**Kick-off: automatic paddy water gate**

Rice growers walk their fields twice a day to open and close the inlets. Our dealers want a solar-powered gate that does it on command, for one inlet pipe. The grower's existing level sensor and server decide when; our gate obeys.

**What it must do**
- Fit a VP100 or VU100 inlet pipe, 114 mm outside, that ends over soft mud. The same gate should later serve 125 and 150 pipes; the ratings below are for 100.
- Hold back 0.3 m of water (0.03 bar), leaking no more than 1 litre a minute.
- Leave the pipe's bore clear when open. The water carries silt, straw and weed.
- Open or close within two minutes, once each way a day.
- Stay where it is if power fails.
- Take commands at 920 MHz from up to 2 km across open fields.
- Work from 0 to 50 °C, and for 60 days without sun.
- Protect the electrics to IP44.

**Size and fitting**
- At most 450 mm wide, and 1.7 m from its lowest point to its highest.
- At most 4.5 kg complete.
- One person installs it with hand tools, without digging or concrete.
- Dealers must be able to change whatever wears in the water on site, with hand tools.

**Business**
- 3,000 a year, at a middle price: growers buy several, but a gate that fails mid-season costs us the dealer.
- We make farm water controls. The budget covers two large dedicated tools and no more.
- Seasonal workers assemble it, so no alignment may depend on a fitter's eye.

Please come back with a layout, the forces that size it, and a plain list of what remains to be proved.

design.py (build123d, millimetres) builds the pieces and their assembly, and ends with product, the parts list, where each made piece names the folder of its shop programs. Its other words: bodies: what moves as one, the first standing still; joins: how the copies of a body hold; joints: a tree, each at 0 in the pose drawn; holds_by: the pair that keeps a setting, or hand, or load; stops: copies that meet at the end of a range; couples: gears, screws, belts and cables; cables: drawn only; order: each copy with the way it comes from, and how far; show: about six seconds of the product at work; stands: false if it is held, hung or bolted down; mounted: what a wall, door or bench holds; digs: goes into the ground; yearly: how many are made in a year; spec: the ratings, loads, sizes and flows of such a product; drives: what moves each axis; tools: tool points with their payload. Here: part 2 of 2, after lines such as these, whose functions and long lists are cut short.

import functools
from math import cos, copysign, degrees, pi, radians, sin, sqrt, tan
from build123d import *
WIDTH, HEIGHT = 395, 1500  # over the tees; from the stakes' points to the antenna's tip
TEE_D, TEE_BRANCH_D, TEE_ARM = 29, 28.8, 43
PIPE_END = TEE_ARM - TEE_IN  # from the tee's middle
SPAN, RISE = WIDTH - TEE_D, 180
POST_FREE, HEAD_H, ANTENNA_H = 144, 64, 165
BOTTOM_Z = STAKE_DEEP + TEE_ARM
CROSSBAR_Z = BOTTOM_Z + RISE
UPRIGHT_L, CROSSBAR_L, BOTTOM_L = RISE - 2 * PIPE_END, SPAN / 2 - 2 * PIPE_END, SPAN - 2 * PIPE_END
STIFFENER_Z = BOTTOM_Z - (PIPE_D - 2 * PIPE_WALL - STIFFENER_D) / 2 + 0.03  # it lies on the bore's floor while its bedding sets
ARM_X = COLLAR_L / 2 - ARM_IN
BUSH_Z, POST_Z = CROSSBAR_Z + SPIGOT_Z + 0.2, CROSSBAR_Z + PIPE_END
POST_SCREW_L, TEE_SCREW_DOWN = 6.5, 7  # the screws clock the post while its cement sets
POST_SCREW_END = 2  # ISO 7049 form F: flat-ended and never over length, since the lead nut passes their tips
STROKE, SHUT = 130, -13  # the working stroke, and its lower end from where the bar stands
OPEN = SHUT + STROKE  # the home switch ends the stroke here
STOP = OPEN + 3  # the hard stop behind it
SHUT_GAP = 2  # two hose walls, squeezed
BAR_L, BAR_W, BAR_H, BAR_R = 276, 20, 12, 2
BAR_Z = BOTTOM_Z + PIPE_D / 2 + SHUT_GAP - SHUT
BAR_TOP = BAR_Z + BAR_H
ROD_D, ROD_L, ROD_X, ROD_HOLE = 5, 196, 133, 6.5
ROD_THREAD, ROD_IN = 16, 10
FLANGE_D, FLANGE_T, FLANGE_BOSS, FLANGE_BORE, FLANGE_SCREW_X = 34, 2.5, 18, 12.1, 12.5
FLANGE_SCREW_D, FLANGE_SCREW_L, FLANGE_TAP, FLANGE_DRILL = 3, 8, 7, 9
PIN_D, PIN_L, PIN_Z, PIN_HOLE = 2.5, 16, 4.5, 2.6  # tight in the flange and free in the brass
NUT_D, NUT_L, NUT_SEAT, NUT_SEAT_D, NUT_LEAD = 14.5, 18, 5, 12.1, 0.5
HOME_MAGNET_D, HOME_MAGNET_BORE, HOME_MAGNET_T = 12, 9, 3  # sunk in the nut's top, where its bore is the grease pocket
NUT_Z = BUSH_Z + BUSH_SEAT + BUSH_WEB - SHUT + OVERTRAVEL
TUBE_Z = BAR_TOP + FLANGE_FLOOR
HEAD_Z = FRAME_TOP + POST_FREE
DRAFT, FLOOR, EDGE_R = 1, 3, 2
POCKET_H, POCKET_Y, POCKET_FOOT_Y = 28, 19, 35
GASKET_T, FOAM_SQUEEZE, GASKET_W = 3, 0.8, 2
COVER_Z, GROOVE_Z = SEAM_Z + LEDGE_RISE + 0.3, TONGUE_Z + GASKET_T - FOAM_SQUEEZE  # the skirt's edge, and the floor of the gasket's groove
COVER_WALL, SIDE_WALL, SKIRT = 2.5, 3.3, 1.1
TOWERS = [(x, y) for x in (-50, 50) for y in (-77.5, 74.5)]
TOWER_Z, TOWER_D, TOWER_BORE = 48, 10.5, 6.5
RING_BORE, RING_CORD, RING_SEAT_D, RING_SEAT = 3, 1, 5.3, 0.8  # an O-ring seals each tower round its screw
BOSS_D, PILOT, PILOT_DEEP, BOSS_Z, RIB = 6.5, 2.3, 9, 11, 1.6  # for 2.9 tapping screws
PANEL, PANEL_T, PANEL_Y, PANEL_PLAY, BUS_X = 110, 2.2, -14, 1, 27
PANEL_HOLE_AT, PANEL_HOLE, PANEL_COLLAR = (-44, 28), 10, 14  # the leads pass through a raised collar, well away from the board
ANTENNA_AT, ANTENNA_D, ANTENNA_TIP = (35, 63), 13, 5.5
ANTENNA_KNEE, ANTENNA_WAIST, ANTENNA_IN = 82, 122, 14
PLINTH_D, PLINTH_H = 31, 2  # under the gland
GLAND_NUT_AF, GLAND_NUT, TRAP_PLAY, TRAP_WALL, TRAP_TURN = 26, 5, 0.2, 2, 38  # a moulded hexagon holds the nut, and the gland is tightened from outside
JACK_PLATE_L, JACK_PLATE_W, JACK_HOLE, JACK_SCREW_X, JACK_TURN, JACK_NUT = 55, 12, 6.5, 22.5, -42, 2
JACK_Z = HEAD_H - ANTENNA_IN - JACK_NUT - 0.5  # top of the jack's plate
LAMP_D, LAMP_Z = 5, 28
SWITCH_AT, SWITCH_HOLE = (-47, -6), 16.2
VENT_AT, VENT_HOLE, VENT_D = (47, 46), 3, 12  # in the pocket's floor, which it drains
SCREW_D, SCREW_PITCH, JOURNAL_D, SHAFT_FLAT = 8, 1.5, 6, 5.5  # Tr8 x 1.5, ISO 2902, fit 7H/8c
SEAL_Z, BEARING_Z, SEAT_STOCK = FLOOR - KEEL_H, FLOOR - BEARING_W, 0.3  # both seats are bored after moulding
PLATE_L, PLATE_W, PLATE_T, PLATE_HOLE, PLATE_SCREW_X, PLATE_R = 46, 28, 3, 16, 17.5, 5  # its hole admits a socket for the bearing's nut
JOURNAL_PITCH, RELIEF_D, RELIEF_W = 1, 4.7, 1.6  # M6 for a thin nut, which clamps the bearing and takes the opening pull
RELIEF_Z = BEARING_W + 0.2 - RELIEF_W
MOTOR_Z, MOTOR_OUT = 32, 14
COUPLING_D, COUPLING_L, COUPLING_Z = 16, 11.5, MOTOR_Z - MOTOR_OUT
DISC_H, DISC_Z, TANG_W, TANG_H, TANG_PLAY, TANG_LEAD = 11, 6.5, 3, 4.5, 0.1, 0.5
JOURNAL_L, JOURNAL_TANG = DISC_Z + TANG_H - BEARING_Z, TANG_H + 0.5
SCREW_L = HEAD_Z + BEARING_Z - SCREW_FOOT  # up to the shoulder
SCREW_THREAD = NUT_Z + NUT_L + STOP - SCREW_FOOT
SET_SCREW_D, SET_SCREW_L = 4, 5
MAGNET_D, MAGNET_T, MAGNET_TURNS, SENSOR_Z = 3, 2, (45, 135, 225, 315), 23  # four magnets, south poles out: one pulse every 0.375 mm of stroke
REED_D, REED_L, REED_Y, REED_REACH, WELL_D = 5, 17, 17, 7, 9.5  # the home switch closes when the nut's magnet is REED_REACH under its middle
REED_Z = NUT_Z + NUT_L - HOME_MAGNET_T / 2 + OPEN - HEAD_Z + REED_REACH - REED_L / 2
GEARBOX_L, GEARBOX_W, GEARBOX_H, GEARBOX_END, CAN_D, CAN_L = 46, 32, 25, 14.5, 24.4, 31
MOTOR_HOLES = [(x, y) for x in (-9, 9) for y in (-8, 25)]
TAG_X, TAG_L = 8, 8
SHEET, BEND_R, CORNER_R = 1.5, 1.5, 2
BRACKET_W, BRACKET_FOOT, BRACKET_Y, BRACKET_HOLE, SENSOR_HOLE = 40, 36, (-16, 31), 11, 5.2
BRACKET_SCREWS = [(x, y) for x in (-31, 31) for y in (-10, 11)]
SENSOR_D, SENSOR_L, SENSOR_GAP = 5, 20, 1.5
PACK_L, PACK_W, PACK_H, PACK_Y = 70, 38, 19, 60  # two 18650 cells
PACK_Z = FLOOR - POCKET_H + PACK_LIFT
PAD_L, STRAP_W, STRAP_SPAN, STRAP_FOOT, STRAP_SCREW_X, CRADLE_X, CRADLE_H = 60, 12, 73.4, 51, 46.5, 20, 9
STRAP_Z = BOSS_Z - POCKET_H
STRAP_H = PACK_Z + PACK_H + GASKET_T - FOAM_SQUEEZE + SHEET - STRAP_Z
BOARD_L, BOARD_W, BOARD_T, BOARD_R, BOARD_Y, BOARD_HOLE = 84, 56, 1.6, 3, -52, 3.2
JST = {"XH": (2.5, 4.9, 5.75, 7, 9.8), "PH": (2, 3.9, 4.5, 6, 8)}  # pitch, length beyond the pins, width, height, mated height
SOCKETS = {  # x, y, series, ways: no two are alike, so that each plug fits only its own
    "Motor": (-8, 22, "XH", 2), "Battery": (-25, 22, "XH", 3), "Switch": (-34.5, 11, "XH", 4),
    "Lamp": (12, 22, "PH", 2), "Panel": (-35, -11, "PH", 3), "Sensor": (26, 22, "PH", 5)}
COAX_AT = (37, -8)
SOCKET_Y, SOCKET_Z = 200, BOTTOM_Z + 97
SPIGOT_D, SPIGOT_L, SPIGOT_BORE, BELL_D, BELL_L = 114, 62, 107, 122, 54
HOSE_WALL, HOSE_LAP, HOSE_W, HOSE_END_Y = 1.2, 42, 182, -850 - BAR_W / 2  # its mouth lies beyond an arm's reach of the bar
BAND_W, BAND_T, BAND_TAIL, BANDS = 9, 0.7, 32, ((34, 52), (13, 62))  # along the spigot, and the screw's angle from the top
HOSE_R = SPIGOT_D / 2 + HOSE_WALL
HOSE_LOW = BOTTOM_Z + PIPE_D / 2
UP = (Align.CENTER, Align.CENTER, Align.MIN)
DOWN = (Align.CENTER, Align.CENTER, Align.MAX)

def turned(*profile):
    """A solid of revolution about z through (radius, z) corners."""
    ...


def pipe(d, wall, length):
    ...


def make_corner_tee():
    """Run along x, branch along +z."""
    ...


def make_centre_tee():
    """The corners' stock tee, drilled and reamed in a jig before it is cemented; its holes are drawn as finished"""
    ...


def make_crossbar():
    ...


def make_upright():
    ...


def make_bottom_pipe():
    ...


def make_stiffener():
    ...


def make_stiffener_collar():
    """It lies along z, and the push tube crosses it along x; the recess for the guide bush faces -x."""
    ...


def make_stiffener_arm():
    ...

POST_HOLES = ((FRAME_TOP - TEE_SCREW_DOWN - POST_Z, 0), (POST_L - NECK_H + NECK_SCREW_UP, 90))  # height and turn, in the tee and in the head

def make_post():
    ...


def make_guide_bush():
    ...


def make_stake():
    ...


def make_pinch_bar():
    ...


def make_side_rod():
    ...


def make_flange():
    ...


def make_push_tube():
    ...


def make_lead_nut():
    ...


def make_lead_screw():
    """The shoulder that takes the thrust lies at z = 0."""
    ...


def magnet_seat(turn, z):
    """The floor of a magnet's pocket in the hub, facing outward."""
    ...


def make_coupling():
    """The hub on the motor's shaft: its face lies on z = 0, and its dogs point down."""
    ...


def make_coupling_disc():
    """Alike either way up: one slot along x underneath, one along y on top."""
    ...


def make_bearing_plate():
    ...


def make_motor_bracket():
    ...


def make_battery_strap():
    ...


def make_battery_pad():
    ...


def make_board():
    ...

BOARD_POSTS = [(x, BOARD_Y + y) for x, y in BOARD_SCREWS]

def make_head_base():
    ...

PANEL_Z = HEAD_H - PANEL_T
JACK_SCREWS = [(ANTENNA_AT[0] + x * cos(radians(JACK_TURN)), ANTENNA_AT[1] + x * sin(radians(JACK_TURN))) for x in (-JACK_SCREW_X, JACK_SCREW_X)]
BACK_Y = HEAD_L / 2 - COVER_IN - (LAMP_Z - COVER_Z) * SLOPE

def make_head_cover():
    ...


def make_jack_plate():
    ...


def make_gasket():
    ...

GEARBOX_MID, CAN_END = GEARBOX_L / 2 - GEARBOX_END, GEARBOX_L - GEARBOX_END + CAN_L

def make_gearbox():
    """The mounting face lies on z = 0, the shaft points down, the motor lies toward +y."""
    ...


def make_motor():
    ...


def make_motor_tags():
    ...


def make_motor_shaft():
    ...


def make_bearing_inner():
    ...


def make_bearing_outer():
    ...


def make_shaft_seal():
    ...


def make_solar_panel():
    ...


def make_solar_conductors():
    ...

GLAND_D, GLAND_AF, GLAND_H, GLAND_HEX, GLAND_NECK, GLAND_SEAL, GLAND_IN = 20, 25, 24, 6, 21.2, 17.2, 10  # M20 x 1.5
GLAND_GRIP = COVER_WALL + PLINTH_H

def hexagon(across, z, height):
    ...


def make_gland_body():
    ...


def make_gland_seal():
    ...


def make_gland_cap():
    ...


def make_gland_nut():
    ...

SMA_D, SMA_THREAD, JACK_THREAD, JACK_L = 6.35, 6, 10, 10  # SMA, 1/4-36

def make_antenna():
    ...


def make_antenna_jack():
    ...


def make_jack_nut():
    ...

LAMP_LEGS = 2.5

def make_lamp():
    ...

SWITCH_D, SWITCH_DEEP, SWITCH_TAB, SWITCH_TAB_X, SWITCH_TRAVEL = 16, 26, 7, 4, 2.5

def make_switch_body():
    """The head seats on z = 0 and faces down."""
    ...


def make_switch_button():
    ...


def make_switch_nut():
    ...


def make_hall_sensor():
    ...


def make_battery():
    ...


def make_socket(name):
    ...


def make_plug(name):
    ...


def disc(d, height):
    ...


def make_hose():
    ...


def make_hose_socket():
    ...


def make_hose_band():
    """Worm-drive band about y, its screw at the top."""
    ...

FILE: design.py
# ---------------------------------------------------------------- bought: fasteners

def pan_screw(d, length, tapping=False, flat_end=None):
    head, high, point = 1.9 * d, 0.8 * d, 0.8 * d if tapping else 0.12 * d
    end = flat_end or (0.2 * d if tapping else d - 2 * point)
    with BuildPart() as screw:
        add(turned((0, -length), (end / 2, -length), (d / 2, point - length), (d / 2, 0), (head / 2, 0), (head / 2, high), (0, high)))
        fillet(screw.faces().sort_by(Axis.Z)[-1].edges(), 0.55 * high)
        with Locations((0, 0, high)):
            for angle in (0, 90):
                Box(0.9 * d, 0.2 * d, 0.55 * high, rotation=(0, 0, angle), align=DOWN, mode=Mode.SUBTRACT)
    return screw.part


def make_set_screw():
    with BuildPart() as screw:
        Cylinder(SET_SCREW_D / 2, SET_SCREW_L, align=DOWN)
        chamfer(screw.edges().sort_by(Axis.Z)[0], 0.5)
        with BuildSketch():
            RegularPolygon(1, 6, major_radius=False)
        extrude(amount=-1.6, mode=Mode.SUBTRACT)
    return screw.part


def make_o_ring():
    with BuildPart() as ring:
        Torus((RING_BORE + RING_CORD) / 2, RING_CORD / 2)
    return ring.part


THIN_NUTS = {5: (8, 2.5), 6: (10, 3)}  # across flats, height


def make_thin_nut(d=ROD_D):
    across, height = THIN_NUTS[d]
    with BuildPart() as nut:
        add(hexagon(across, 0, height))
        Cylinder(d / 2, height, align=UP, mode=Mode.SUBTRACT)
    return nut.part


def head(x=0, y=0, z=0):
    return Pos(x, y, HEAD_Z + z)


BOARD_TOP = BOSS_Z + BOARD_T
SENSOR_X = COUPLING_D / 2 + SENSOR_GAP

if __name__ == "__main__":
    tee, crossbar, arm, upright, stake, side_rod = make_corner_tee(), make_crossbar(), make_stiffener_arm(), make_upright(), make_stake(), make_side_rod()
    tapping_screw, cover_screw = pan_screw(2.9, 9.5, True), pan_screw(2.9, 13, True)
    post_screw, flange_screw, motor_screw = pan_screw(2.9, POST_SCREW_L, True, POST_SCREW_END), pan_screw(FLANGE_SCREW_D, FLANGE_SCREW_L), pan_screw(3, 5)
    thin_nut, band, o_ring, magnet = make_thin_nut(), make_hose_band(), make_o_ring(), disc(MAGNET_D, MAGNET_T)
    seats = {name: head(x, BOARD_Y + y, BOARD_TOP) for name, (x, y, _, _) in SOCKETS.items()}
    sides, plinth = (-1, 1), head(*ANTENNA_AT, HEAD_H + PLINTH_H)
    assembly = Compound(children=[
        Pos(0, 0, CROSSBAR_Z) * make_centre_tee(),  # Centre tee-1
        *[Pos(s * SPAN / 2, 0, z) * Rot(0, -90 * s, 0) * tee for z in (CROSSBAR_Z, BOTTOM_Z) for s in sides],  # Corner tee
        *[Pos(s * PIPE_END, 0, CROSSBAR_Z) * Rot(0, 90 * s, 0) * Rot(0, 0, 90) * crossbar for s in sides],  # Crossbar
        *[Pos(s * SPAN / 2, 0, BOTTOM_Z + PIPE_END) * upright for s in sides],  # Upright
        Pos(-BOTTOM_L / 2, 0, BOTTOM_Z) * Rot(0, 90, 0) * make_bottom_pipe(),  # Bottom pipe-1
        Pos(-BOTTOM_L / 2, 0, STIFFENER_Z) * Rot(0, 90, 0) * make_stiffener(),  # Stiffener-1
        Pos(0, 0, CROSSBAR_Z) * Rot(0, 90, 0) * make_stiffener_collar(),  # Stiffener collar-1
        *[Pos(s * ARM_X, 0, CROSSBAR_Z) * Rot(0, 90 * s, 0) * Rot(0, 0, 90) * arm for s in sides],  # Stiffener arm
        Pos(0, 0, BUSH_Z) * make_guide_bush(),  # Guide bush-1
        Pos(0, 0, POST_Z) * make_post(),  # Post-1
        *[Rot(0, 0, turn) * Pos(0, s * TEE_BRANCH_D / 2, POST_Z + z) * Rot(-90 * s, 0, 0) * post_screw for z, turn in POST_HOLES for s in sides],  # Post screw
        *[Pos(s * SPAN / 2, 0, 0) * Rot(0, 0, 90) * stake for s in sides],  # Stake
        Pos(0, 0, BAR_Z) * make_pinch_bar(),  # Pinch bar-1
        *[Pos(s * ROD_X, 0, BAR_TOP - ROD_IN) * side_rod for s in sides],  # Side rod
        *[Pos(s * ROD_X, 0, BAR_TOP) * Rot(0, 0, 30) * thin_nut for s in sides],  # Rod nut
        Pos(0, 0, BAR_TOP) * make_flange(),  # Flange-1
        *[Pos(s * FLANGE_SCREW_X, 0, BAR_TOP + FLANGE_T) * flange_screw for s in sides],  # Flange screw
        Pos(0, PIN_L / 2, BAR_TOP + PIN_Z) * Rot(90, 0, 0) * pipe(PIN_D, 0.5, PIN_L),  # Spring pin-1
        Pos(0, 0, TUBE_Z) * make_push_tube(),  # Push tube-1
        Pos(0, 0, NUT_Z) * make_lead_nut(),  # Lead nut-1
        Pos(0, 0, NUT_Z + NUT_L - HOME_MAGNET_T) * pipe(HOME_MAGNET_D, (HOME_MAGNET_D - HOME_MAGNET_BORE) / 2, HOME_MAGNET_T),  # Home magnet-1
        head(0, REED_Y, REED_Z) * disc(REED_D, REED_L),  # Home switch-1
        head(z=BEARING_Z) * make_lead_screw(),  # Lead screw-1
        head(z=BEARING_Z) * make_bearing_inner(),  # Bearing inner ring-1
        head(z=BEARING_Z) * make_bearing_outer(),  # Bearing outer ring-1
        head(z=SEAL_Z) * make_shaft_seal(),  # Shaft seal-1
        head(z=FLOOR) * make_bearing_plate(),  # Bearing plate-1
        *[head(s * PLATE_SCREW_X, 0, FLOOR + PLATE_T) * cover_screw for s in sides],  # Plate screw
        head(z=FLOOR) * make_thin_nut(JOURNAL_D),  # Bearing nut-1
        head(z=DISC_Z) * make_coupling_disc(),  # Coupling disc-1
        head(z=COUPLING_Z) * make_coupling(),  # Coupling-1
        head(0, JOURNAL_D / 2 - SHAFT_FLAT - SET_SCREW_L, SENSOR_Z) * Rot(90, 0, 0) * make_set_screw(),  # Set screw-1
        *[head() * magnet_seat(turn, SENSOR_Z) * magnet for turn in MAGNET_TURNS],  # Magnet
        head(z=BOSS_Z) * make_motor_bracket(),  # Motor bracket-1
        *[head(x, y, BOSS_Z + SHEET) * tapping_screw for x, y in BRACKET_SCREWS],  # Bracket screw
        head(z=MOTOR_Z) * make_gearbox(),  # Worm gearbox-1
        head(z=MOTOR_Z) * make_motor(),  # Motor-1
        head(z=MOTOR_Z) * make_motor_tags(),  # Motor tags-1
        head(z=MOTOR_Z) * make_motor_shaft(),  # Motor shaft-1
        *[head(x, y, MOTOR_Z - SHEET) * Rot(180, 0, 0) * motor_screw for x, y in MOTOR_HOLES],  # Motor screw
        head(SENSOR_X, 0, SENSOR_Z) * Rot(0, 90, 0) * make_hall_sensor(),  # Hall sensor-1
        *[head(x, 0, SENSOR_Z) * Rot(0, turn, 0) * Rot(0, 0, 30) * thin_nut for x, turn in ((BRACKET_W / 2 - SHEET, -90), (BRACKET_W / 2, 90))],  # Sensor nut
        head() * make_head_base(),  # Head base-1
        head(0, PACK_Y, PACK_Z) * make_battery(),  # Battery-1
        head(0, PACK_Y, STRAP_Z + STRAP_H - SHEET - GASKET_T) * make_battery_pad(),  # Battery pad-1
        head(0, PACK_Y, STRAP_Z) * make_battery_strap(),  # Battery strap-1
        *[head(s * STRAP_SCREW_X, PACK_Y, STRAP_Z + SHEET) * tapping_screw for s in sides],  # Strap screw
        head(0, BOARD_Y, BOSS_Z) * make_board(),  # Board-1
        *[head(x, y, BOARD_TOP) * tapping_screw for x, y in BOARD_POSTS],  # Board screw
        seats["Motor"] * make_socket("Motor"),  # Motor socket-1
        seats["Motor"] * make_plug("Motor"),  # Motor plug-1
        seats["Battery"] * make_socket("Battery"),  # Battery socket-1
        seats["Battery"] * make_plug("Battery"),  # Battery plug-1
        seats["Switch"] * make_socket("Switch"),  # Switch socket-1
        seats["Switch"] * make_plug("Switch"),  # Switch plug-1
        seats["Lamp"] * make_socket("Lamp"),  # Lamp socket-1
        seats["Lamp"] * make_plug("Lamp"),  # Lamp plug-1
        seats["Panel"] * make_socket("Panel"),  # Panel socket-1
        seats["Panel"] * make_plug("Panel"),  # Panel plug-1
        seats["Sensor"] * make_socket("Sensor"),  # Sensor socket-1
        seats["Sensor"] * make_plug("Sensor"),  # Sensor plug-1
        head(*SWITCH_AT) * make_switch_body(),  # Power switch-1
        head(*SWITCH_AT) * make_switch_button(),  # Switch button-1
        head(*SWITCH_AT) * make_switch_nut(),  # Switch nut-1
        head(*VENT_AT, FLOOR - POCKET_H) * disc(VENT_D, 0.3),  # Vent-1
        head(z=GROOVE_Z - GASKET_T) * make_gasket(),  # Gasket-1
        *[head(x, y, TOWER_Z - RING_SEAT / 2) * o_ring for x, y in TOWERS],  # O-ring
        head() * make_head_cover(),  # Head cover-1
        *[head(x, y, TOWER_Z - COVER_WALL) * Rot(180, 0, 0) * cover_screw for x, y in TOWERS],  # Cover screw
        head(0, PANEL_Y, PANEL_Z) * make_solar_panel(),  # Solar panel-1
        head(0, PANEL_Y, PANEL_Z) * make_solar_conductors(),  # Solar conductors-1
        plinth * make_gland_body(),  # Gland body-1
        plinth * make_gland_seal(),  # Gland seal-1
        plinth * make_gland_cap(),  # Gland cap-1
        plinth * Rot(0, 0, TRAP_TURN) * make_gland_nut(),  # Gland nut-1
        head(*ANTENNA_AT, HEAD_H) * make_antenna(),  # Antenna-1
        head(*ANTENNA_AT, JACK_Z - SHEET) * make_antenna_jack(),  # Antenna jack-1
        head(*ANTENNA_AT, JACK_Z) * make_jack_nut(),  # Jack nut-1
        head(*ANTENNA_AT, JACK_Z - SHEET) * Rot(0, 0, JACK_TURN) * make_jack_plate(),  # Jack plate-1
        *[head(x, y, JACK_Z - SHEET) * Rot(180, 0, 0) * tapping_screw for x, y in JACK_SCREWS],  # Jack plate screw
        head(0, BACK_Y - SIDE_WALL - 0.06, LAMP_Z) * Rot(-90, 0, 0) * make_lamp(),  # Status lamp-1
        make_hose(),  # Hose-1
        Pos(0, SOCKET_Y, SOCKET_Z) * Rot(-90, 0, 0) * make_hose_socket(),  # Hose socket-1
        *[Pos(0, SOCKET_Y + along, SOCKET_Z) * Rot(0, angle, 0) * band for along, angle in BANDS],  # Hose band
    ])


# ---------------------------------------------------------------- product

def thread(male, d, pitch, start, end):
    return {"male": male, "d": d, "pitch": pitch, "from": list(start), "to": list(end)}


def made(folder, material, finish, **more):
    return {"folder": folder, "material": material, "finish": finish, **more}


def bought(name, material, finish, grams, **more):
    return {"bought": name, "material": material, "finish": finish, "grams": grams, **more}


def standard(name, material="stainless steel 304"):
    return {"bought": name, "material": material, "finish": "stainless steel"}


def copies(name, *numbers):
    return [f"{name}-{n}" for n in numbers]


def put(names, way, travel):
    return {"put": names if isinstance(names, list) else [names], "from": list(way), "travel": travel}


def wire(d, colour, *points):
    """A lead inside the head, through (x, y, z, direction) points."""
    return {"d": d, "finish": f"{colour} plastic", "through": [["frame", [x, y, HEAD_Z + z], list(way)] for x, y, z, way in points]}


def pin(socket, number):
    x, y, series, ways = SOCKETS[socket]
    pitch, *_, mated = JST[series]
    return x + (number - (ways + 1) / 2) * pitch, BOARD_Y + y, BOARD_TOP + mated, BELOW


ABOVE, BELOW, LEFT, RIGHT, FRONT, BACK = (0, 0, 1), (0, 0, -1), (-1, 0, 0), (1, 0, 0), (0, -1, 0), (0, 1, 0)
GREY, WHITE = "#6b7a90 plastic", "white plastic"
MOTOR = "worm gear motor 3.7 V 60 rpm, 0.23 N m, 1.3 A, 46 x 32, shaft 6 mm"
SOLAR = "small solar panel 5 V 1.5 W, 110 x 110 x 2.2"
GLAND = "low-dome nylon gland M20 x 1.5 for 9 to 14 mm, IP68"
JACK = "SMA jack with 200 mm coaxial lead to U.FL"
SWITCH = "panel push button 16 mm, latching, flush, 3 A, IP65"
BEARING_STEEL = "stainless steel 440C"  # rings and balls hardened to 58 HRC
# Motor: 0.5 ohm with its leads, 0.25 A and 70 rpm idle. At 1.3 A it passes 3.2 W to its worm, which gives 45 % of that: 0.23 N m at 60 rpm; at 1.6 A, 0.29 N m, and at 2 A, 0.38 N m.
# Driver and shunt add 0.35 ohm, which leaves 62 rpm at the stroke's mean 0.6 A.
# Screw: lead angle 3.8 degrees, self-locking. The seal takes 0.02 N m, and a newton of thrust 0.81, 1.0 or 1.2 N mm at a friction of 0.15, 0.2 or 0.25,
# so that 1.3 A gives 260 N in fresh grease, 210 N in old, and 175 N when little is left; the closing limit of 1.6 A gives 340, 270 and 230 N.
THRUST, PEAK_THRUST, SPEED = 210, 360, 1.5  # N at 1.3 A and at 2 A in old grease, mm/s
MOST_PINCH, MOST_PULL = 365, 470  # N in fresh grease, with the driver's limits 0.1 A high; the bearing's nut and the journal bear 3 kN
TAG_Z = MOTOR_Z + GEARBOX_H / 2
AMPS = {"XH": 3, "PH": 2}

product = {
    "name": "Automatic paddy water gate",
    "yearly": 3000,
    "pieces": {
        "Centre tee": bought("PVC TS tee 16, JIS K 6743, drilled and reamed", "PVC", GREY, 42),
        "Corner tee": bought("PVC TS tee 16, JIS K 6743", "PVC", GREY, 48),
        "Crossbar": made("crossbar", "PVC", GREY),
        "Upright": made("upright", "PVC", GREY),
        "Bottom pipe": made("bottom_pipe", "PVC", GREY),
        "Stiffener": made("stiffener", "stainless steel 304", "stainless steel"),
        "Stiffener collar": made("stiffener_collar", "stainless steel 304", "stainless steel"),
        "Stiffener arm": made("stiffener_arm", "stainless steel 304", "stainless steel"),
        "Guide bush": made("guide_bush", "acetal (POM)", "black plastic"),
        "Post": made("post", "PVC", WHITE),
        "Post screw": standard("TAPPING 2.9x6.5 form F (ISO 7049, flat end)"),
        "Stake": made("stake", "mild steel S235", "zinc steel"),
        "Pinch bar": made("pinch_bar", "aluminium 6063-T6", "anodised aluminium", threads=[thread(False, ROD_D, 0.8, (x, 0, 0), (x, 0, BAR_H)) for x in (-ROD_X, ROD_X)]),
        "Side rod": made("side_rod", "stainless steel 304", "stainless steel", threads=[thread(True, ROD_D, 0.8, (0, 0, 0), (0, 0, ROD_THREAD))]),
        "Rod nut": standard("ISO4035 M5"),
        "Flange": made("flange", "stainless steel 303", "stainless steel"),
        "Flange screw": standard("ISO7045 M3x8"),
        "Spring pin": bought("slotted spring pin ISO 8752 2.5 x 16, stainless", "stainless spring steel 301", "stainless steel", 0.4),
        "Push tube": made("push_tube", "brass C260", "brass"),
        "Lead nut": made("lead_nut", "phosphor bronze", "bronze", threads=[thread(False, SCREW_D, SCREW_PITCH, (0, 0, NUT_SEAT), (0, 0, NUT_L - HOME_MAGNET_T))]),
        "Home magnet": bought("ring magnet 12 x 9 x 3, magnetised along, neodymium, epoxy coated", "neodymium", "black paint", 1.1),
        "Home switch": bought("reed sensor 5 x 17, normally open, 10 to 15 AT, with two-core lead", "PBT-GF30", "black plastic", 2),
        "Lead screw": made("lead_screw", "stainless steel 304", "stainless steel", threads=[thread(True, SCREW_D, SCREW_PITCH, (0, 0, -SCREW_L), (0, 0, SCREW_THREAD - SCREW_L)),
                                                                                            thread(True, JOURNAL_D, JOURNAL_PITCH, (0, 0, JOURNAL_L), (0, 0, RELIEF_Z + RELIEF_W))]),
        "Bearing inner ring": standard("BEARING 626", BEARING_STEEL),
        "Bearing outer ring": standard("BEARING 626", BEARING_STEEL),
        "Shaft seal": bought("rotary shaft seal 8 x 16 x 5, type A, nbr", "rubber NBR", "black rubber", 1.8),
        "Bearing plate": made("bearing_plate", "stainless steel 304", "stainless steel"),
        "Plate screw": standard("TAPPING 2.9x13"),
        "Bearing nut": standard("ISO4035 M6"),
        "Coupling disc": made("coupling_disc", "acetal (POM)", "black plastic"),
        "Coupling": made("coupling", "brass C360", "brass"),
        "Set screw": standard("ISO4026 M4x5"),
        "Magnet": {"bought": "MAGNET 3x2"},
        "Motor bracket": made("motor_bracket", "stainless steel 304", "stainless steel"),
        "Bracket screw": standard("TAPPING 2.9x9.5"),
        "Worm gearbox": bought(MOTOR, "zinc alloy", "zinc alloy", 95, threads=[thread(False, 3, 0.5, (x, y, 0), (x, y, 5)) for x, y in MOTOR_HOLES]),
        "Motor": bought(MOTOR, "nickel steel", "nickel", 52),
        "Motor tags": bought(MOTOR, "brass", "brass", 0.2),
        "Motor shaft": bought(MOTOR, "steel", "steel", 8.6),
        "Motor screw": standard("ISO7045 M3x5"),
        "Hall sensor": bought("Hall switch M5 x 20, unipolar, 2.5 to 5 V, with three-core lead", "brass", "nickel", 4, threads=[thread(True, SENSOR_D, 0.8, (0, 0, 0), (0, 0, SENSOR_L))]),
        "Sensor nut": standard("ISO4035 M5"),
        "Head base": made("head_base", "ASA", WHITE),
        "Battery": bought("lithium-ion battery pack 1S2P 18650, 3.7 V 6.8 Ah, with protection board and thermistor", "lithium-ion cells in PVC sleeve", "blue plastic", 100),
        "Battery pad": made("battery_pad", "foam", "black foam"),
        "Battery strap": made("battery_strap", "stainless steel 304", "stainless steel"),
        "Strap screw": standard("TAPPING 2.9x9.5"),
        "Board": made("board", "FR4", "green"),
        "Board screw": standard("TAPPING 2.9x9.5"),
        **{f"{name} socket": bought(f"JST {series} header B{ways}B-{series}, {AMPS[series]} A", "PA6", WHITE, 0.4) for name, (_, _, series, ways) in SOCKETS.items()},
        **{f"{name} plug": bought(f"JST {series} plug, {ways} ways, {AMPS[series]} A", "PA6", WHITE, 0.3) for name, (_, _, series, ways) in SOCKETS.items()},
        "Power switch": bought(SWITCH, "stainless steel 304", "stainless steel", 13.7, threads=[thread(True, SWITCH_D, 1, (0, 0, 0), (0, 0, 15))]),
        "Switch button": bought(SWITCH, "stainless steel 304", "stainless steel", 2.3),
        "Switch nut": bought(SWITCH, "nickel brass", "nickel", 2.4, threads=[thread(False, SWITCH_D, 1, (0, 0, FLOOR), (0, 0, FLOOR + 3))]),
        "Vent": bought("self-adhesive mesh vent and drain, 12 mm, IP54", "polyester mesh on acrylic adhesive", WHITE, 0.05),
        "Gasket": bought("self-adhesive closed-cell EPDM sponge strip 2 x 3, 0.58 m, ends bonded", "foam", "grey foam", 0.7),
        "O-ring": {"bought": "ORING 3x1"},
        "Head cover": made("head_cover", "ASA", WHITE),
        "Cover screw": standard("TAPPING 2.9x13"),
        "Solar panel": bought(SOLAR, "silicon in epoxy", "#39456a plastic", 48),
        "Solar conductors": bought(SOLAR, "tinned copper", "tinned", 0.5),
        "Gland body": bought(GLAND, "PA6", "black plastic", 6.5, threads=[thread(True, GLAND_D, 1.5, (0, 0, 1), (0, 0, -GLAND_IN))]),
        "Gland seal": bought(GLAND, "rubber", "black rubber", 2.1),
        "Gland cap": bought(GLAND, "PA6", "black plastic", 4.2),
        "Gland nut": bought(GLAND, "PA6", "black plastic", 2, threads=[thread(False, GLAND_D, 1.5, (0, 0, -GLAND_GRIP), (0, 0, -GLAND_GRIP - GLAND_NUT))]),
        "Antenna": bought("whip antenna 920 MHz, 180 mm, SMA plug", "ABS over brass", "black plastic", 20, threads=[thread(False, SMA_D, 0.706, (0, 0, -ANTENNA_IN), (0, 0, SMA_THREAD + 1 - ANTENNA_IN))]),
        "Antenna jack": bought(JACK, "brass", "gold", 4, threads=[thread(True, SMA_D, 0.706, (0, 0, 0), (0, 0, JACK_THREAD))]),
        "Jack nut": bought(JACK, "brass", "gold", 0.4, threads=[thread(False, SMA_D, 0.706, (0, 0, 0), (0, 0, JACK_NUT))]),
        "Jack plate": made("jack_plate", "stainless steel 304", "stainless steel"),
        "Jack plate screw": standard("TAPPING 2.9x9.5"),
        "Status lamp": bought("LED 5 mm flat top, green, 2 V 5 mA", "epoxy", "dark green plastic", 0.3),
        "Hose": bought("lay-flat hose for 100 pipe, 1.2 mm wall, 1.1 m", "soft PVC rubber", "#1463f0 plastic", 620, flexible=True, tube=2 * HOSE_R),
        "Hose socket": bought("PVC pipe stub VU100 with one DV100 taper socket, JIS K 6739", "PVC", GREY, 220),
        "Hose band": bought("worm-drive hose clip 110 to 130 mm, DIN 3017, stainless", "stainless steel 304", "stainless steel", 28),
    },
    "bodies": {
        "frame": ["Centre tee-1"],
        "slide": ["Pinch bar-1", *copies("Side rod", 1, 2), *copies("Rod nut", 1, 2), "Flange-1", *copies("Flange screw", 1, 2), "Spring pin-1", "Push tube-1", "Lead nut-1", "Home magnet-1"],
        "spindle": ["Lead screw-1", "Bearing inner ring-1", "Bearing nut-1", "Coupling disc-1", "Coupling-1", "Set screw-1", *copies("Magnet", 1, 2, 3, 4), "Motor shaft-1"],
        "button": ["Switch button-1"],
    },
    "joins": [
        *[[f"Crossbar-{n}", tee, "glue"] for n in (1, 2) for tee in ("Centre tee-1", f"Corner tee-{n}")],
        *[[f"Upright-{n}", f"Corner tee-{k}", "glue"] for n in (1, 2) for k in (n, n + 2)],
        *[["Bottom pipe-1", f"Corner tee-{n}", "glue"] for n in (3, 4)],
        ["Bottom pipe-1", "Stiffener-1", "glue"],  # bedded in two-part polyurethane, which fills whatever the pipe's bore leaves
        *[[f"Stiffener arm-{n}", "Stiffener collar-1", "solder"] for n in (1, 2)],  # silver-brazed by torch, on three pins that clock the holes
        *[[f"Stiffener arm-{n}", f"Crossbar-{n}", "glue"] for n in (1, 2)],  # a film of the same polyurethane
        ["Stiffener collar-1", "Centre tee-1", "glue"],  # likewise
        ["Post-1", "Centre tee-1", "glue"],  # solvent cement, as in the whole frame
        ["Post-1", "Head base-1", "glue"],  # solvent cement for PVC to ABS and ASA
        ["Push tube-1", "Lead nut-1", "solder"],  # on a mandrel that holds them in line and clocks the nut's flats to the pin's hole
        ["Home magnet-1", "Lead nut-1", "glue"],
        ["Home switch-1", "Head base-1", "glue"],
        ["Push tube-1", "Flange-1", "glue"],  # epoxy, which pots the foot and the pin against water
        ["Spring pin-1", "Flange-1", "press"],
        ["Shaft seal-1", "Head base-1", "press"],
        *[[magnet, "Coupling-1", "glue"] for magnet in copies("Magnet", 1, 2, 3, 4)],
        *[[screw, host, "glue"] for host, screws in (("Lead screw-1", ["Bearing nut-1"]), ("Coupling-1", ["Set screw-1"]), ("Worm gearbox-1", copies("Motor screw", 1, 2, 3, 4))) for screw in screws],  # thread locker
        *[[screw, "Pinch bar-1", "glue"] for screw in copies("Flange screw", 1, 2) + copies("Side rod", 1, 2)],  # thread sealant fills the holes, so that no bare aluminium gets wet
        ["Gasket-1", "Head cover-1", "glue"],
        ["Battery pad-1", "Battery strap-1", "glue"],
        ["Vent-1", "Head base-1", "glue"],
        ["Solar panel-1", "Head cover-1", "glue"],  # on a full bed of silicone, struck off flush in the gap round it, so that no water stands there
        ["Status lamp-1", "Head cover-1", "glue"],
        ["Antenna-1", "Gland seal-1", "clamp"],
        *[[f"{name} socket-1", "Board-1", "solder"] for name in SOCKETS],
        *[[f"{name} plug-1", f"{name} socket-1", "press"] for name in SOCKETS],  # friction ramps
        *[[f"Hose band-{n}", "Hose-1", "clamp"] for n in (1, 2)],
        ["Hose-1", "Hose socket-1", "press"],  # pulled over the spigot and squeezed onto it by the bands
    ],
    "joints": [
        {"name": "gate", "type": "slide", "on": "frame", "moves": "slide", "at": [0, 0, CROSSBAR_Z], "axis": ABOVE, "range": [SHUT - SHUT_GAP, STOP]},
        {"name": "screw", "type": "hinge", "on": "frame", "moves": "spindle", "at": [0, 0, HEAD_Z], "axis": ABOVE},
        {"name": "power", "type": "slide", "on": "frame", "moves": "button", "at": [*SWITCH_AT, HEAD_Z], "axis": ABOVE, "range": [0, SWITCH_TRAVEL], "holds_by": ["Switch button-1", "Power switch-1"]},
    ],
    "stops": [
        {"joint": "gate", "at": STOP, "between": ["Flange-1", "Centre tee-1"]},  # met only if the home switch fails
        {"joint": "gate", "at": SHUT - SHUT_GAP, "between": ["Pinch bar-1", "Bottom pipe-1"]},  # with no hose in; on the hose the motor's current ends the stroke
    ],
    "couples": [{"follows": "screw", "drive": "gate", "ratio": -360 / SCREW_PITCH, "between": ["Lead screw-1", "Lead nut-1"]}],
    "drives": [{"joint": "gate", "by": ["Worm gearbox-1", "Motor shaft-1"], "rated": THRUST, "peak": PEAK_THRUST, "speed": SPEED, "brake": False}],  # the screw locks itself
    "tools": [{"on": "Pinch bar-1", "at": [0, 0, BAR_Z], "payload_kg": 0}],

    # Rails: panel 5 V 0.3 A on J2 to the charger U1, which gives the battery 0.25 A; battery 3.7 V, 2.1 A at most, on BT1, through fuse F1 and the
    # power switch on J3 to the motor driver U5 and the regulator U2; 3 V 0.15 A from U2 for controller U3, radio U4 and the Hall sensor.
    # Motor: U5, on J4. Hall sensor and home switch: U3, on J5. Status lamp: U3, on D2. Antenna: U4, on J1. The power switch cuts the drive.
    # U5 chops the motor's current at 1.6 A in closing and at 2 A in opening, starts and stalls included; resistors on its direction pin set both, not U3's program.
    # Opening ends at the home switch, which zeroes the Hall count, or else 1.5 mm past the count's zero; after a loss of power U3 opens first. A home switch
    # that doesn't open as the bar leaves, or closes over 3 mm early, is reported and not believed. Either stroke ends when the pulses stop.
    # Shut is judged where the bar touched, not where the motor stopped: U3 runs the current's last rise over the count back to the idle current, which takes
    # out the frame's give and the screw's friction, and allows 0.018 mm a degree for the PVC's growth. If that lies over 0.5 mm short of the furthest of the last
    # ten good closings (the first is made on the clean hose), or the field's level goes on rising, U3 opens, flushes, tries again and reports.
    # Warmth and the hose's set ease the pinch, so while the gate is shut U3 draws it up to 1.6 A again every half hour.
    "cables": [
        *[wire(1.4, colour, (pin("Battery", n)[0], PACK_Y - 8, PACK_Z + PACK_H, ABOVE), (pin("Battery", n)[0], 10, 36, FRONT), pin("Battery", n)) for n, colour in ((1, "red"), (2, "black"), (3, "white"))],
        *[wire(1.4, "red", (SWITCH_AT[0] + s * SWITCH_TAB_X, SWITCH_AT[1], SWITCH_DEEP + SWITCH_TAB, ABOVE), (-42 + 2 * s, -23, 46, FRONT), pin("Switch", n)) for n, s in ((2, -1), (3, 1))],
        *[wire(1.4, colour, (s * TAG_X, CAN_END + TAG_L, TAG_Z, BACK), (-14, 78 + 1.5 * s, TAG_Z + 3 + 2 * s, LEFT), (-25 + s, 55, 50 + 2 * s, FRONT), (-23 + s, -10, 50 + 2 * s, FRONT), pin("Motor", n))
          for n, s, colour in ((1, -1, "red"), (2, 1, "black"))],
        *[wire(1.2, colour, (PANEL_HOLE_AT[0] + 2 * s, PANEL_HOLE_AT[1], PANEL_Z - 0.3, BELOW), (-46 + s, 12, 46, FRONT), (-54 + s, -20, 52, FRONT), (-48 + s, -50, 44, FRONT), pin("Panel", n))
          for n, s, colour in ((1, -1, "red"), (2, 1, "black"))],
        *[wire(1, colour, (s * LAMP_LEGS / 2, BACK_Y - SIDE_WALL - 5, LAMP_Z, FRONT), (24 - s, 46, 22 + s, FRONT), (52, 2, 48 + s, FRONT), (32, -24, 48 + s, LEFT), pin("Lamp", n))
          for n, s, colour in ((1, -1, "black"), (2, 1, "green"))],
        wire(2.2, "grey", (SENSOR_X + SENSOR_L, 0, SENSOR_Z, RIGHT), (44, -12, 30, FRONT), (34, -26, 38, LEFT), pin("Sensor", 2)),  # its three cores go to pins 1 to 3
        wire(1.6, "grey", (0, REED_Y, REED_Z + REED_L, ABOVE), (10, 20, 7, RIGHT), (36, 21, 7, RIGHT), (47, 6, 13, FRONT), (40, -22, 28, FRONT), pin("Sensor", 4.5)),  # its two cores go to pins 4 and 5
        wire(1.4, "black", (*ANTENNA_AT, JACK_Z - SHEET - JACK_L, BELOW), (48, 44, 8, FRONT), (56, -10, 16, FRONT), (50, -46, 24, FRONT), (COAX_AT[0], BOARD_Y + COAX_AT[1], BOARD_TOP + 1.3, BELOW)),
    ],
    # The frame is cemented in one flat jig: its nests set span and rise, and two pins through the rods' holes clock and space the crossbars.
    "order": [
        {"group": "core", "steps": [put("Stiffener collar-1", ABOVE, 20), put("Stiffener arm-1", LEFT, 25), put("Stiffener arm-2", RIGHT, 25)]},
        put("Centre tee-1", ABOVE, 50),
        put("@core", RIGHT, 210), put("Guide bush-1", ABOVE, 45),
        put("Crossbar-1", LEFT, 140), put("Crossbar-2", RIGHT, 140),
        put("Corner tee-1", LEFT, 40), put("Corner tee-2", RIGHT, 40),
        # The screw's thread and the nut's pocket take 0.5 cm3 of waterproof PTFE grease, and the tube stays empty; the screw is wound in on the bench.
        {"group": "ram", "steps": [put("Push tube-1", ABOVE, 20), put("Lead nut-1", ABOVE, 20), put("Home magnet-1", ABOVE, 20), put("Lead screw-1", ABOVE, 50)]},
        put("@ram", ABOVE, 200),
        # Each nut is run up its rod from the threaded foot; the rod is then screwed into the bar, and the nut locked down on it.
        *[{"group": f"rod {n}", "steps": [put(f"Side rod-{n}", ABOVE, 20), put(f"Rod nut-{n}", BELOW, 20)]} for n in (1, 2)],
        {"group": "bar", "steps": [
            put("Pinch bar-1", ABOVE, 20), put("Flange-1", ABOVE, 20), put(copies("Flange screw", 1, 2), ABOVE, 20),
            put("@rod 1", ABOVE, 20), put("@rod 2", ABOVE, 20)]},
        put("@bar", BELOW, 200),
        put("Spring pin-1", FRONT, 30),
        put(copies("Upright", 1, 2), BELOW, 40),
        {"group": "sill", "steps": [put("Bottom pipe-1", ABOVE, 20), put("Stiffener-1", RIGHT, 350), put("Corner tee-3", LEFT, 40), put("Corner tee-4", RIGHT, 40)]},
        put("@sill", BELOW, 40),
        put("Post-1", ABOVE, 180),  # over the nut's land, with a film of the same grease in its bore; the jig holds its top within 0.3 of the tube's axis
        put("Post screw-1", FRONT, 15), put("Post screw-2", BACK, 15),
        {"group": "head", "steps": [
            put("Head base-1", ABOVE, 20), put("Home switch-1", ABOVE, 70),
            put("Shaft seal-1", ABOVE, 70), put(["Bearing inner ring-1", "Bearing outer ring-1"], ABOVE, 60),
            put("Bearing plate-1", ABOVE, 60), put(copies("Plate screw", 1, 2), ABOVE, 60),
            put(["Power switch-1", "Switch button-1"], BELOW, 40), put("Switch nut-1", ABOVE, 50), put("Vent-1", ABOVE, 80),
            put("Battery-1", ABOVE, 80),
            {"group": "strap", "steps": [put("Battery strap-1", ABOVE, 20), put("Battery pad-1", BELOW, 20)]},
            put("@strap", ABOVE, 70), put(copies("Strap screw", 1, 2), ABOVE, 75)]},
        put("@head", ABOVE, 60),  # straight down over the journal, with the bar on a block that holds the screw's shoulder up to the bearing
        put("Post screw-3", RIGHT, 15), put("Post screw-4", LEFT, 15),
        put("Bearing nut-1", ABOVE, 50),  # to 1 N m, with the screw held by its tang through the socket
        put("Coupling disc-1", ABOVE, 50),
        {"group": "hub", "steps": [put("Coupling-1", ABOVE, 20), *[put(f"Magnet-{n}", (cos(radians(turn)), sin(radians(turn)), 0), 10) for n, turn in enumerate(MAGNET_TURNS, 1)]]},
        {"group": "drive", "steps": [
            put("Motor bracket-1", ABOVE, 20), put("Hall sensor-1", RIGHT, 30), put("Sensor nut-1", LEFT, 14), put("Sensor nut-2", RIGHT, 20),
            put(["Worm gearbox-1", "Motor-1", "Motor tags-1", "Motor shaft-1"], ABOVE, 20), put(copies("Motor screw", 1, 2, 3, 4), BELOW, 30),
            put("@hub", BELOW, 30), put("Set screw-1", FRONT, 20)]},
        put("@drive", ABOVE, 50), put(copies("Bracket screw", 1, 2, 3, 4), ABOVE, 55),
        {"group": "electronics", "steps": [put("Board-1", ABOVE, 20), put([f"{name} socket-1" for name in SOCKETS], ABOVE, 20)]},
        put("@electronics", ABOVE, 50), put(copies("Board screw", 1, 2, 3, 4), ABOVE, 55),
        put([f"{name} plug-1" for name in SOCKETS], ABOVE, 45),  # on their leads; those of the lid go in with the lid held over the head
        put(copies("O-ring", 1, 2, 3, 4), ABOVE, 20),
        {"group": "lid", "steps": [
            put("Head cover-1", ABOVE, 20), put(["Solar panel-1", "Solar conductors-1"], ABOVE, 20), put("Status lamp-1", FRONT, 15),
            put("Gland nut-1", BELOW, 60), put(["Gland body-1", "Gland seal-1", "Gland cap-1"], ABOVE, 20),
            {"group": "mount", "steps": [put("Jack plate-1", ABOVE, 20), put("Antenna jack-1", BELOW, 20), put("Jack nut-1", ABOVE, 20)]},
            put("@mount", BELOW, 50), put(copies("Jack plate screw", 1, 2), BELOW, 50), put("Gasket-1", BELOW, 20)]},
        put("@lid", ABOVE, 60), put(copies("Cover screw", 1, 2, 3, 4), BELOW, 90),
        put("Antenna-1", ABOVE, 50),
        {"group": "inlet", "steps": [put("Hose-1", ABOVE, 20), put("Hose band-2", BACK, 50), put("Hose band-1", BACK, 30), put("Hose socket-1", BACK, 50)]},
        put("@inlet", BACK, 880),
        put(copies("Stake", 1, 2), ABOVE, 1150),
    ],
    "show": [{"move": {"gate": SHUT}, "seconds": 0.6}, {"move": {"gate": OPEN}, "seconds": 2.6}, {"move": {"gate": SHUT}, "seconds": 2.6}, {"move": {"gate": 0}, "seconds": 0.4}],
    "stands": False,
    "mounted": [*copies("Stake", 1, 2), *copies("Corner tee", 3, 4), "Hose socket-1"],  # held by the mud and by the field's inlet pipe, not by a wall
    "digs": copies("Stake", 1, 2),
    "spec": {
        "size": [WIDTH, None, HEIGHT],
        "grams": 4040,
        "volts": 3.7, "watts": 4.8, "ip": 44,
        "work": [{"drive": "gate", "by": "motor", "out": "gate", "travel": STOP - SHUT + SHUT_GAP, "newtons": 150, "rated": THRUST}],
        "loads": [{"on": "Pinch bar-1", "newtons": MOST_PINCH, "way": ABOVE, "at": [0, 0, BAR_Z]},  # the pinched hose bears on bar and sill
                  {"on": "Bottom pipe-1", "newtons": MOST_PINCH, "way": BELOW, "at": [0, 0, HOSE_LOW]},
                  {"on": "Lead screw-1", "newtons": MOST_PULL, "way": BELOW, "at": [0, 0, NUT_Z + NUT_L + STOP]}],  # stalled on the open stop
        "flows": [{"of": "water", "bar": 0.03, "in": [0, SOCKET_Y + SPIGOT_L + BELL_L - 5, SOCKET_Z], "out": [0, HOSE_END_Y + 5, (HOSE_LOW + BAR_Z) / 2], "open": {"gate": OPEN}, "shut": {"gate": SHUT}}],
    },
}
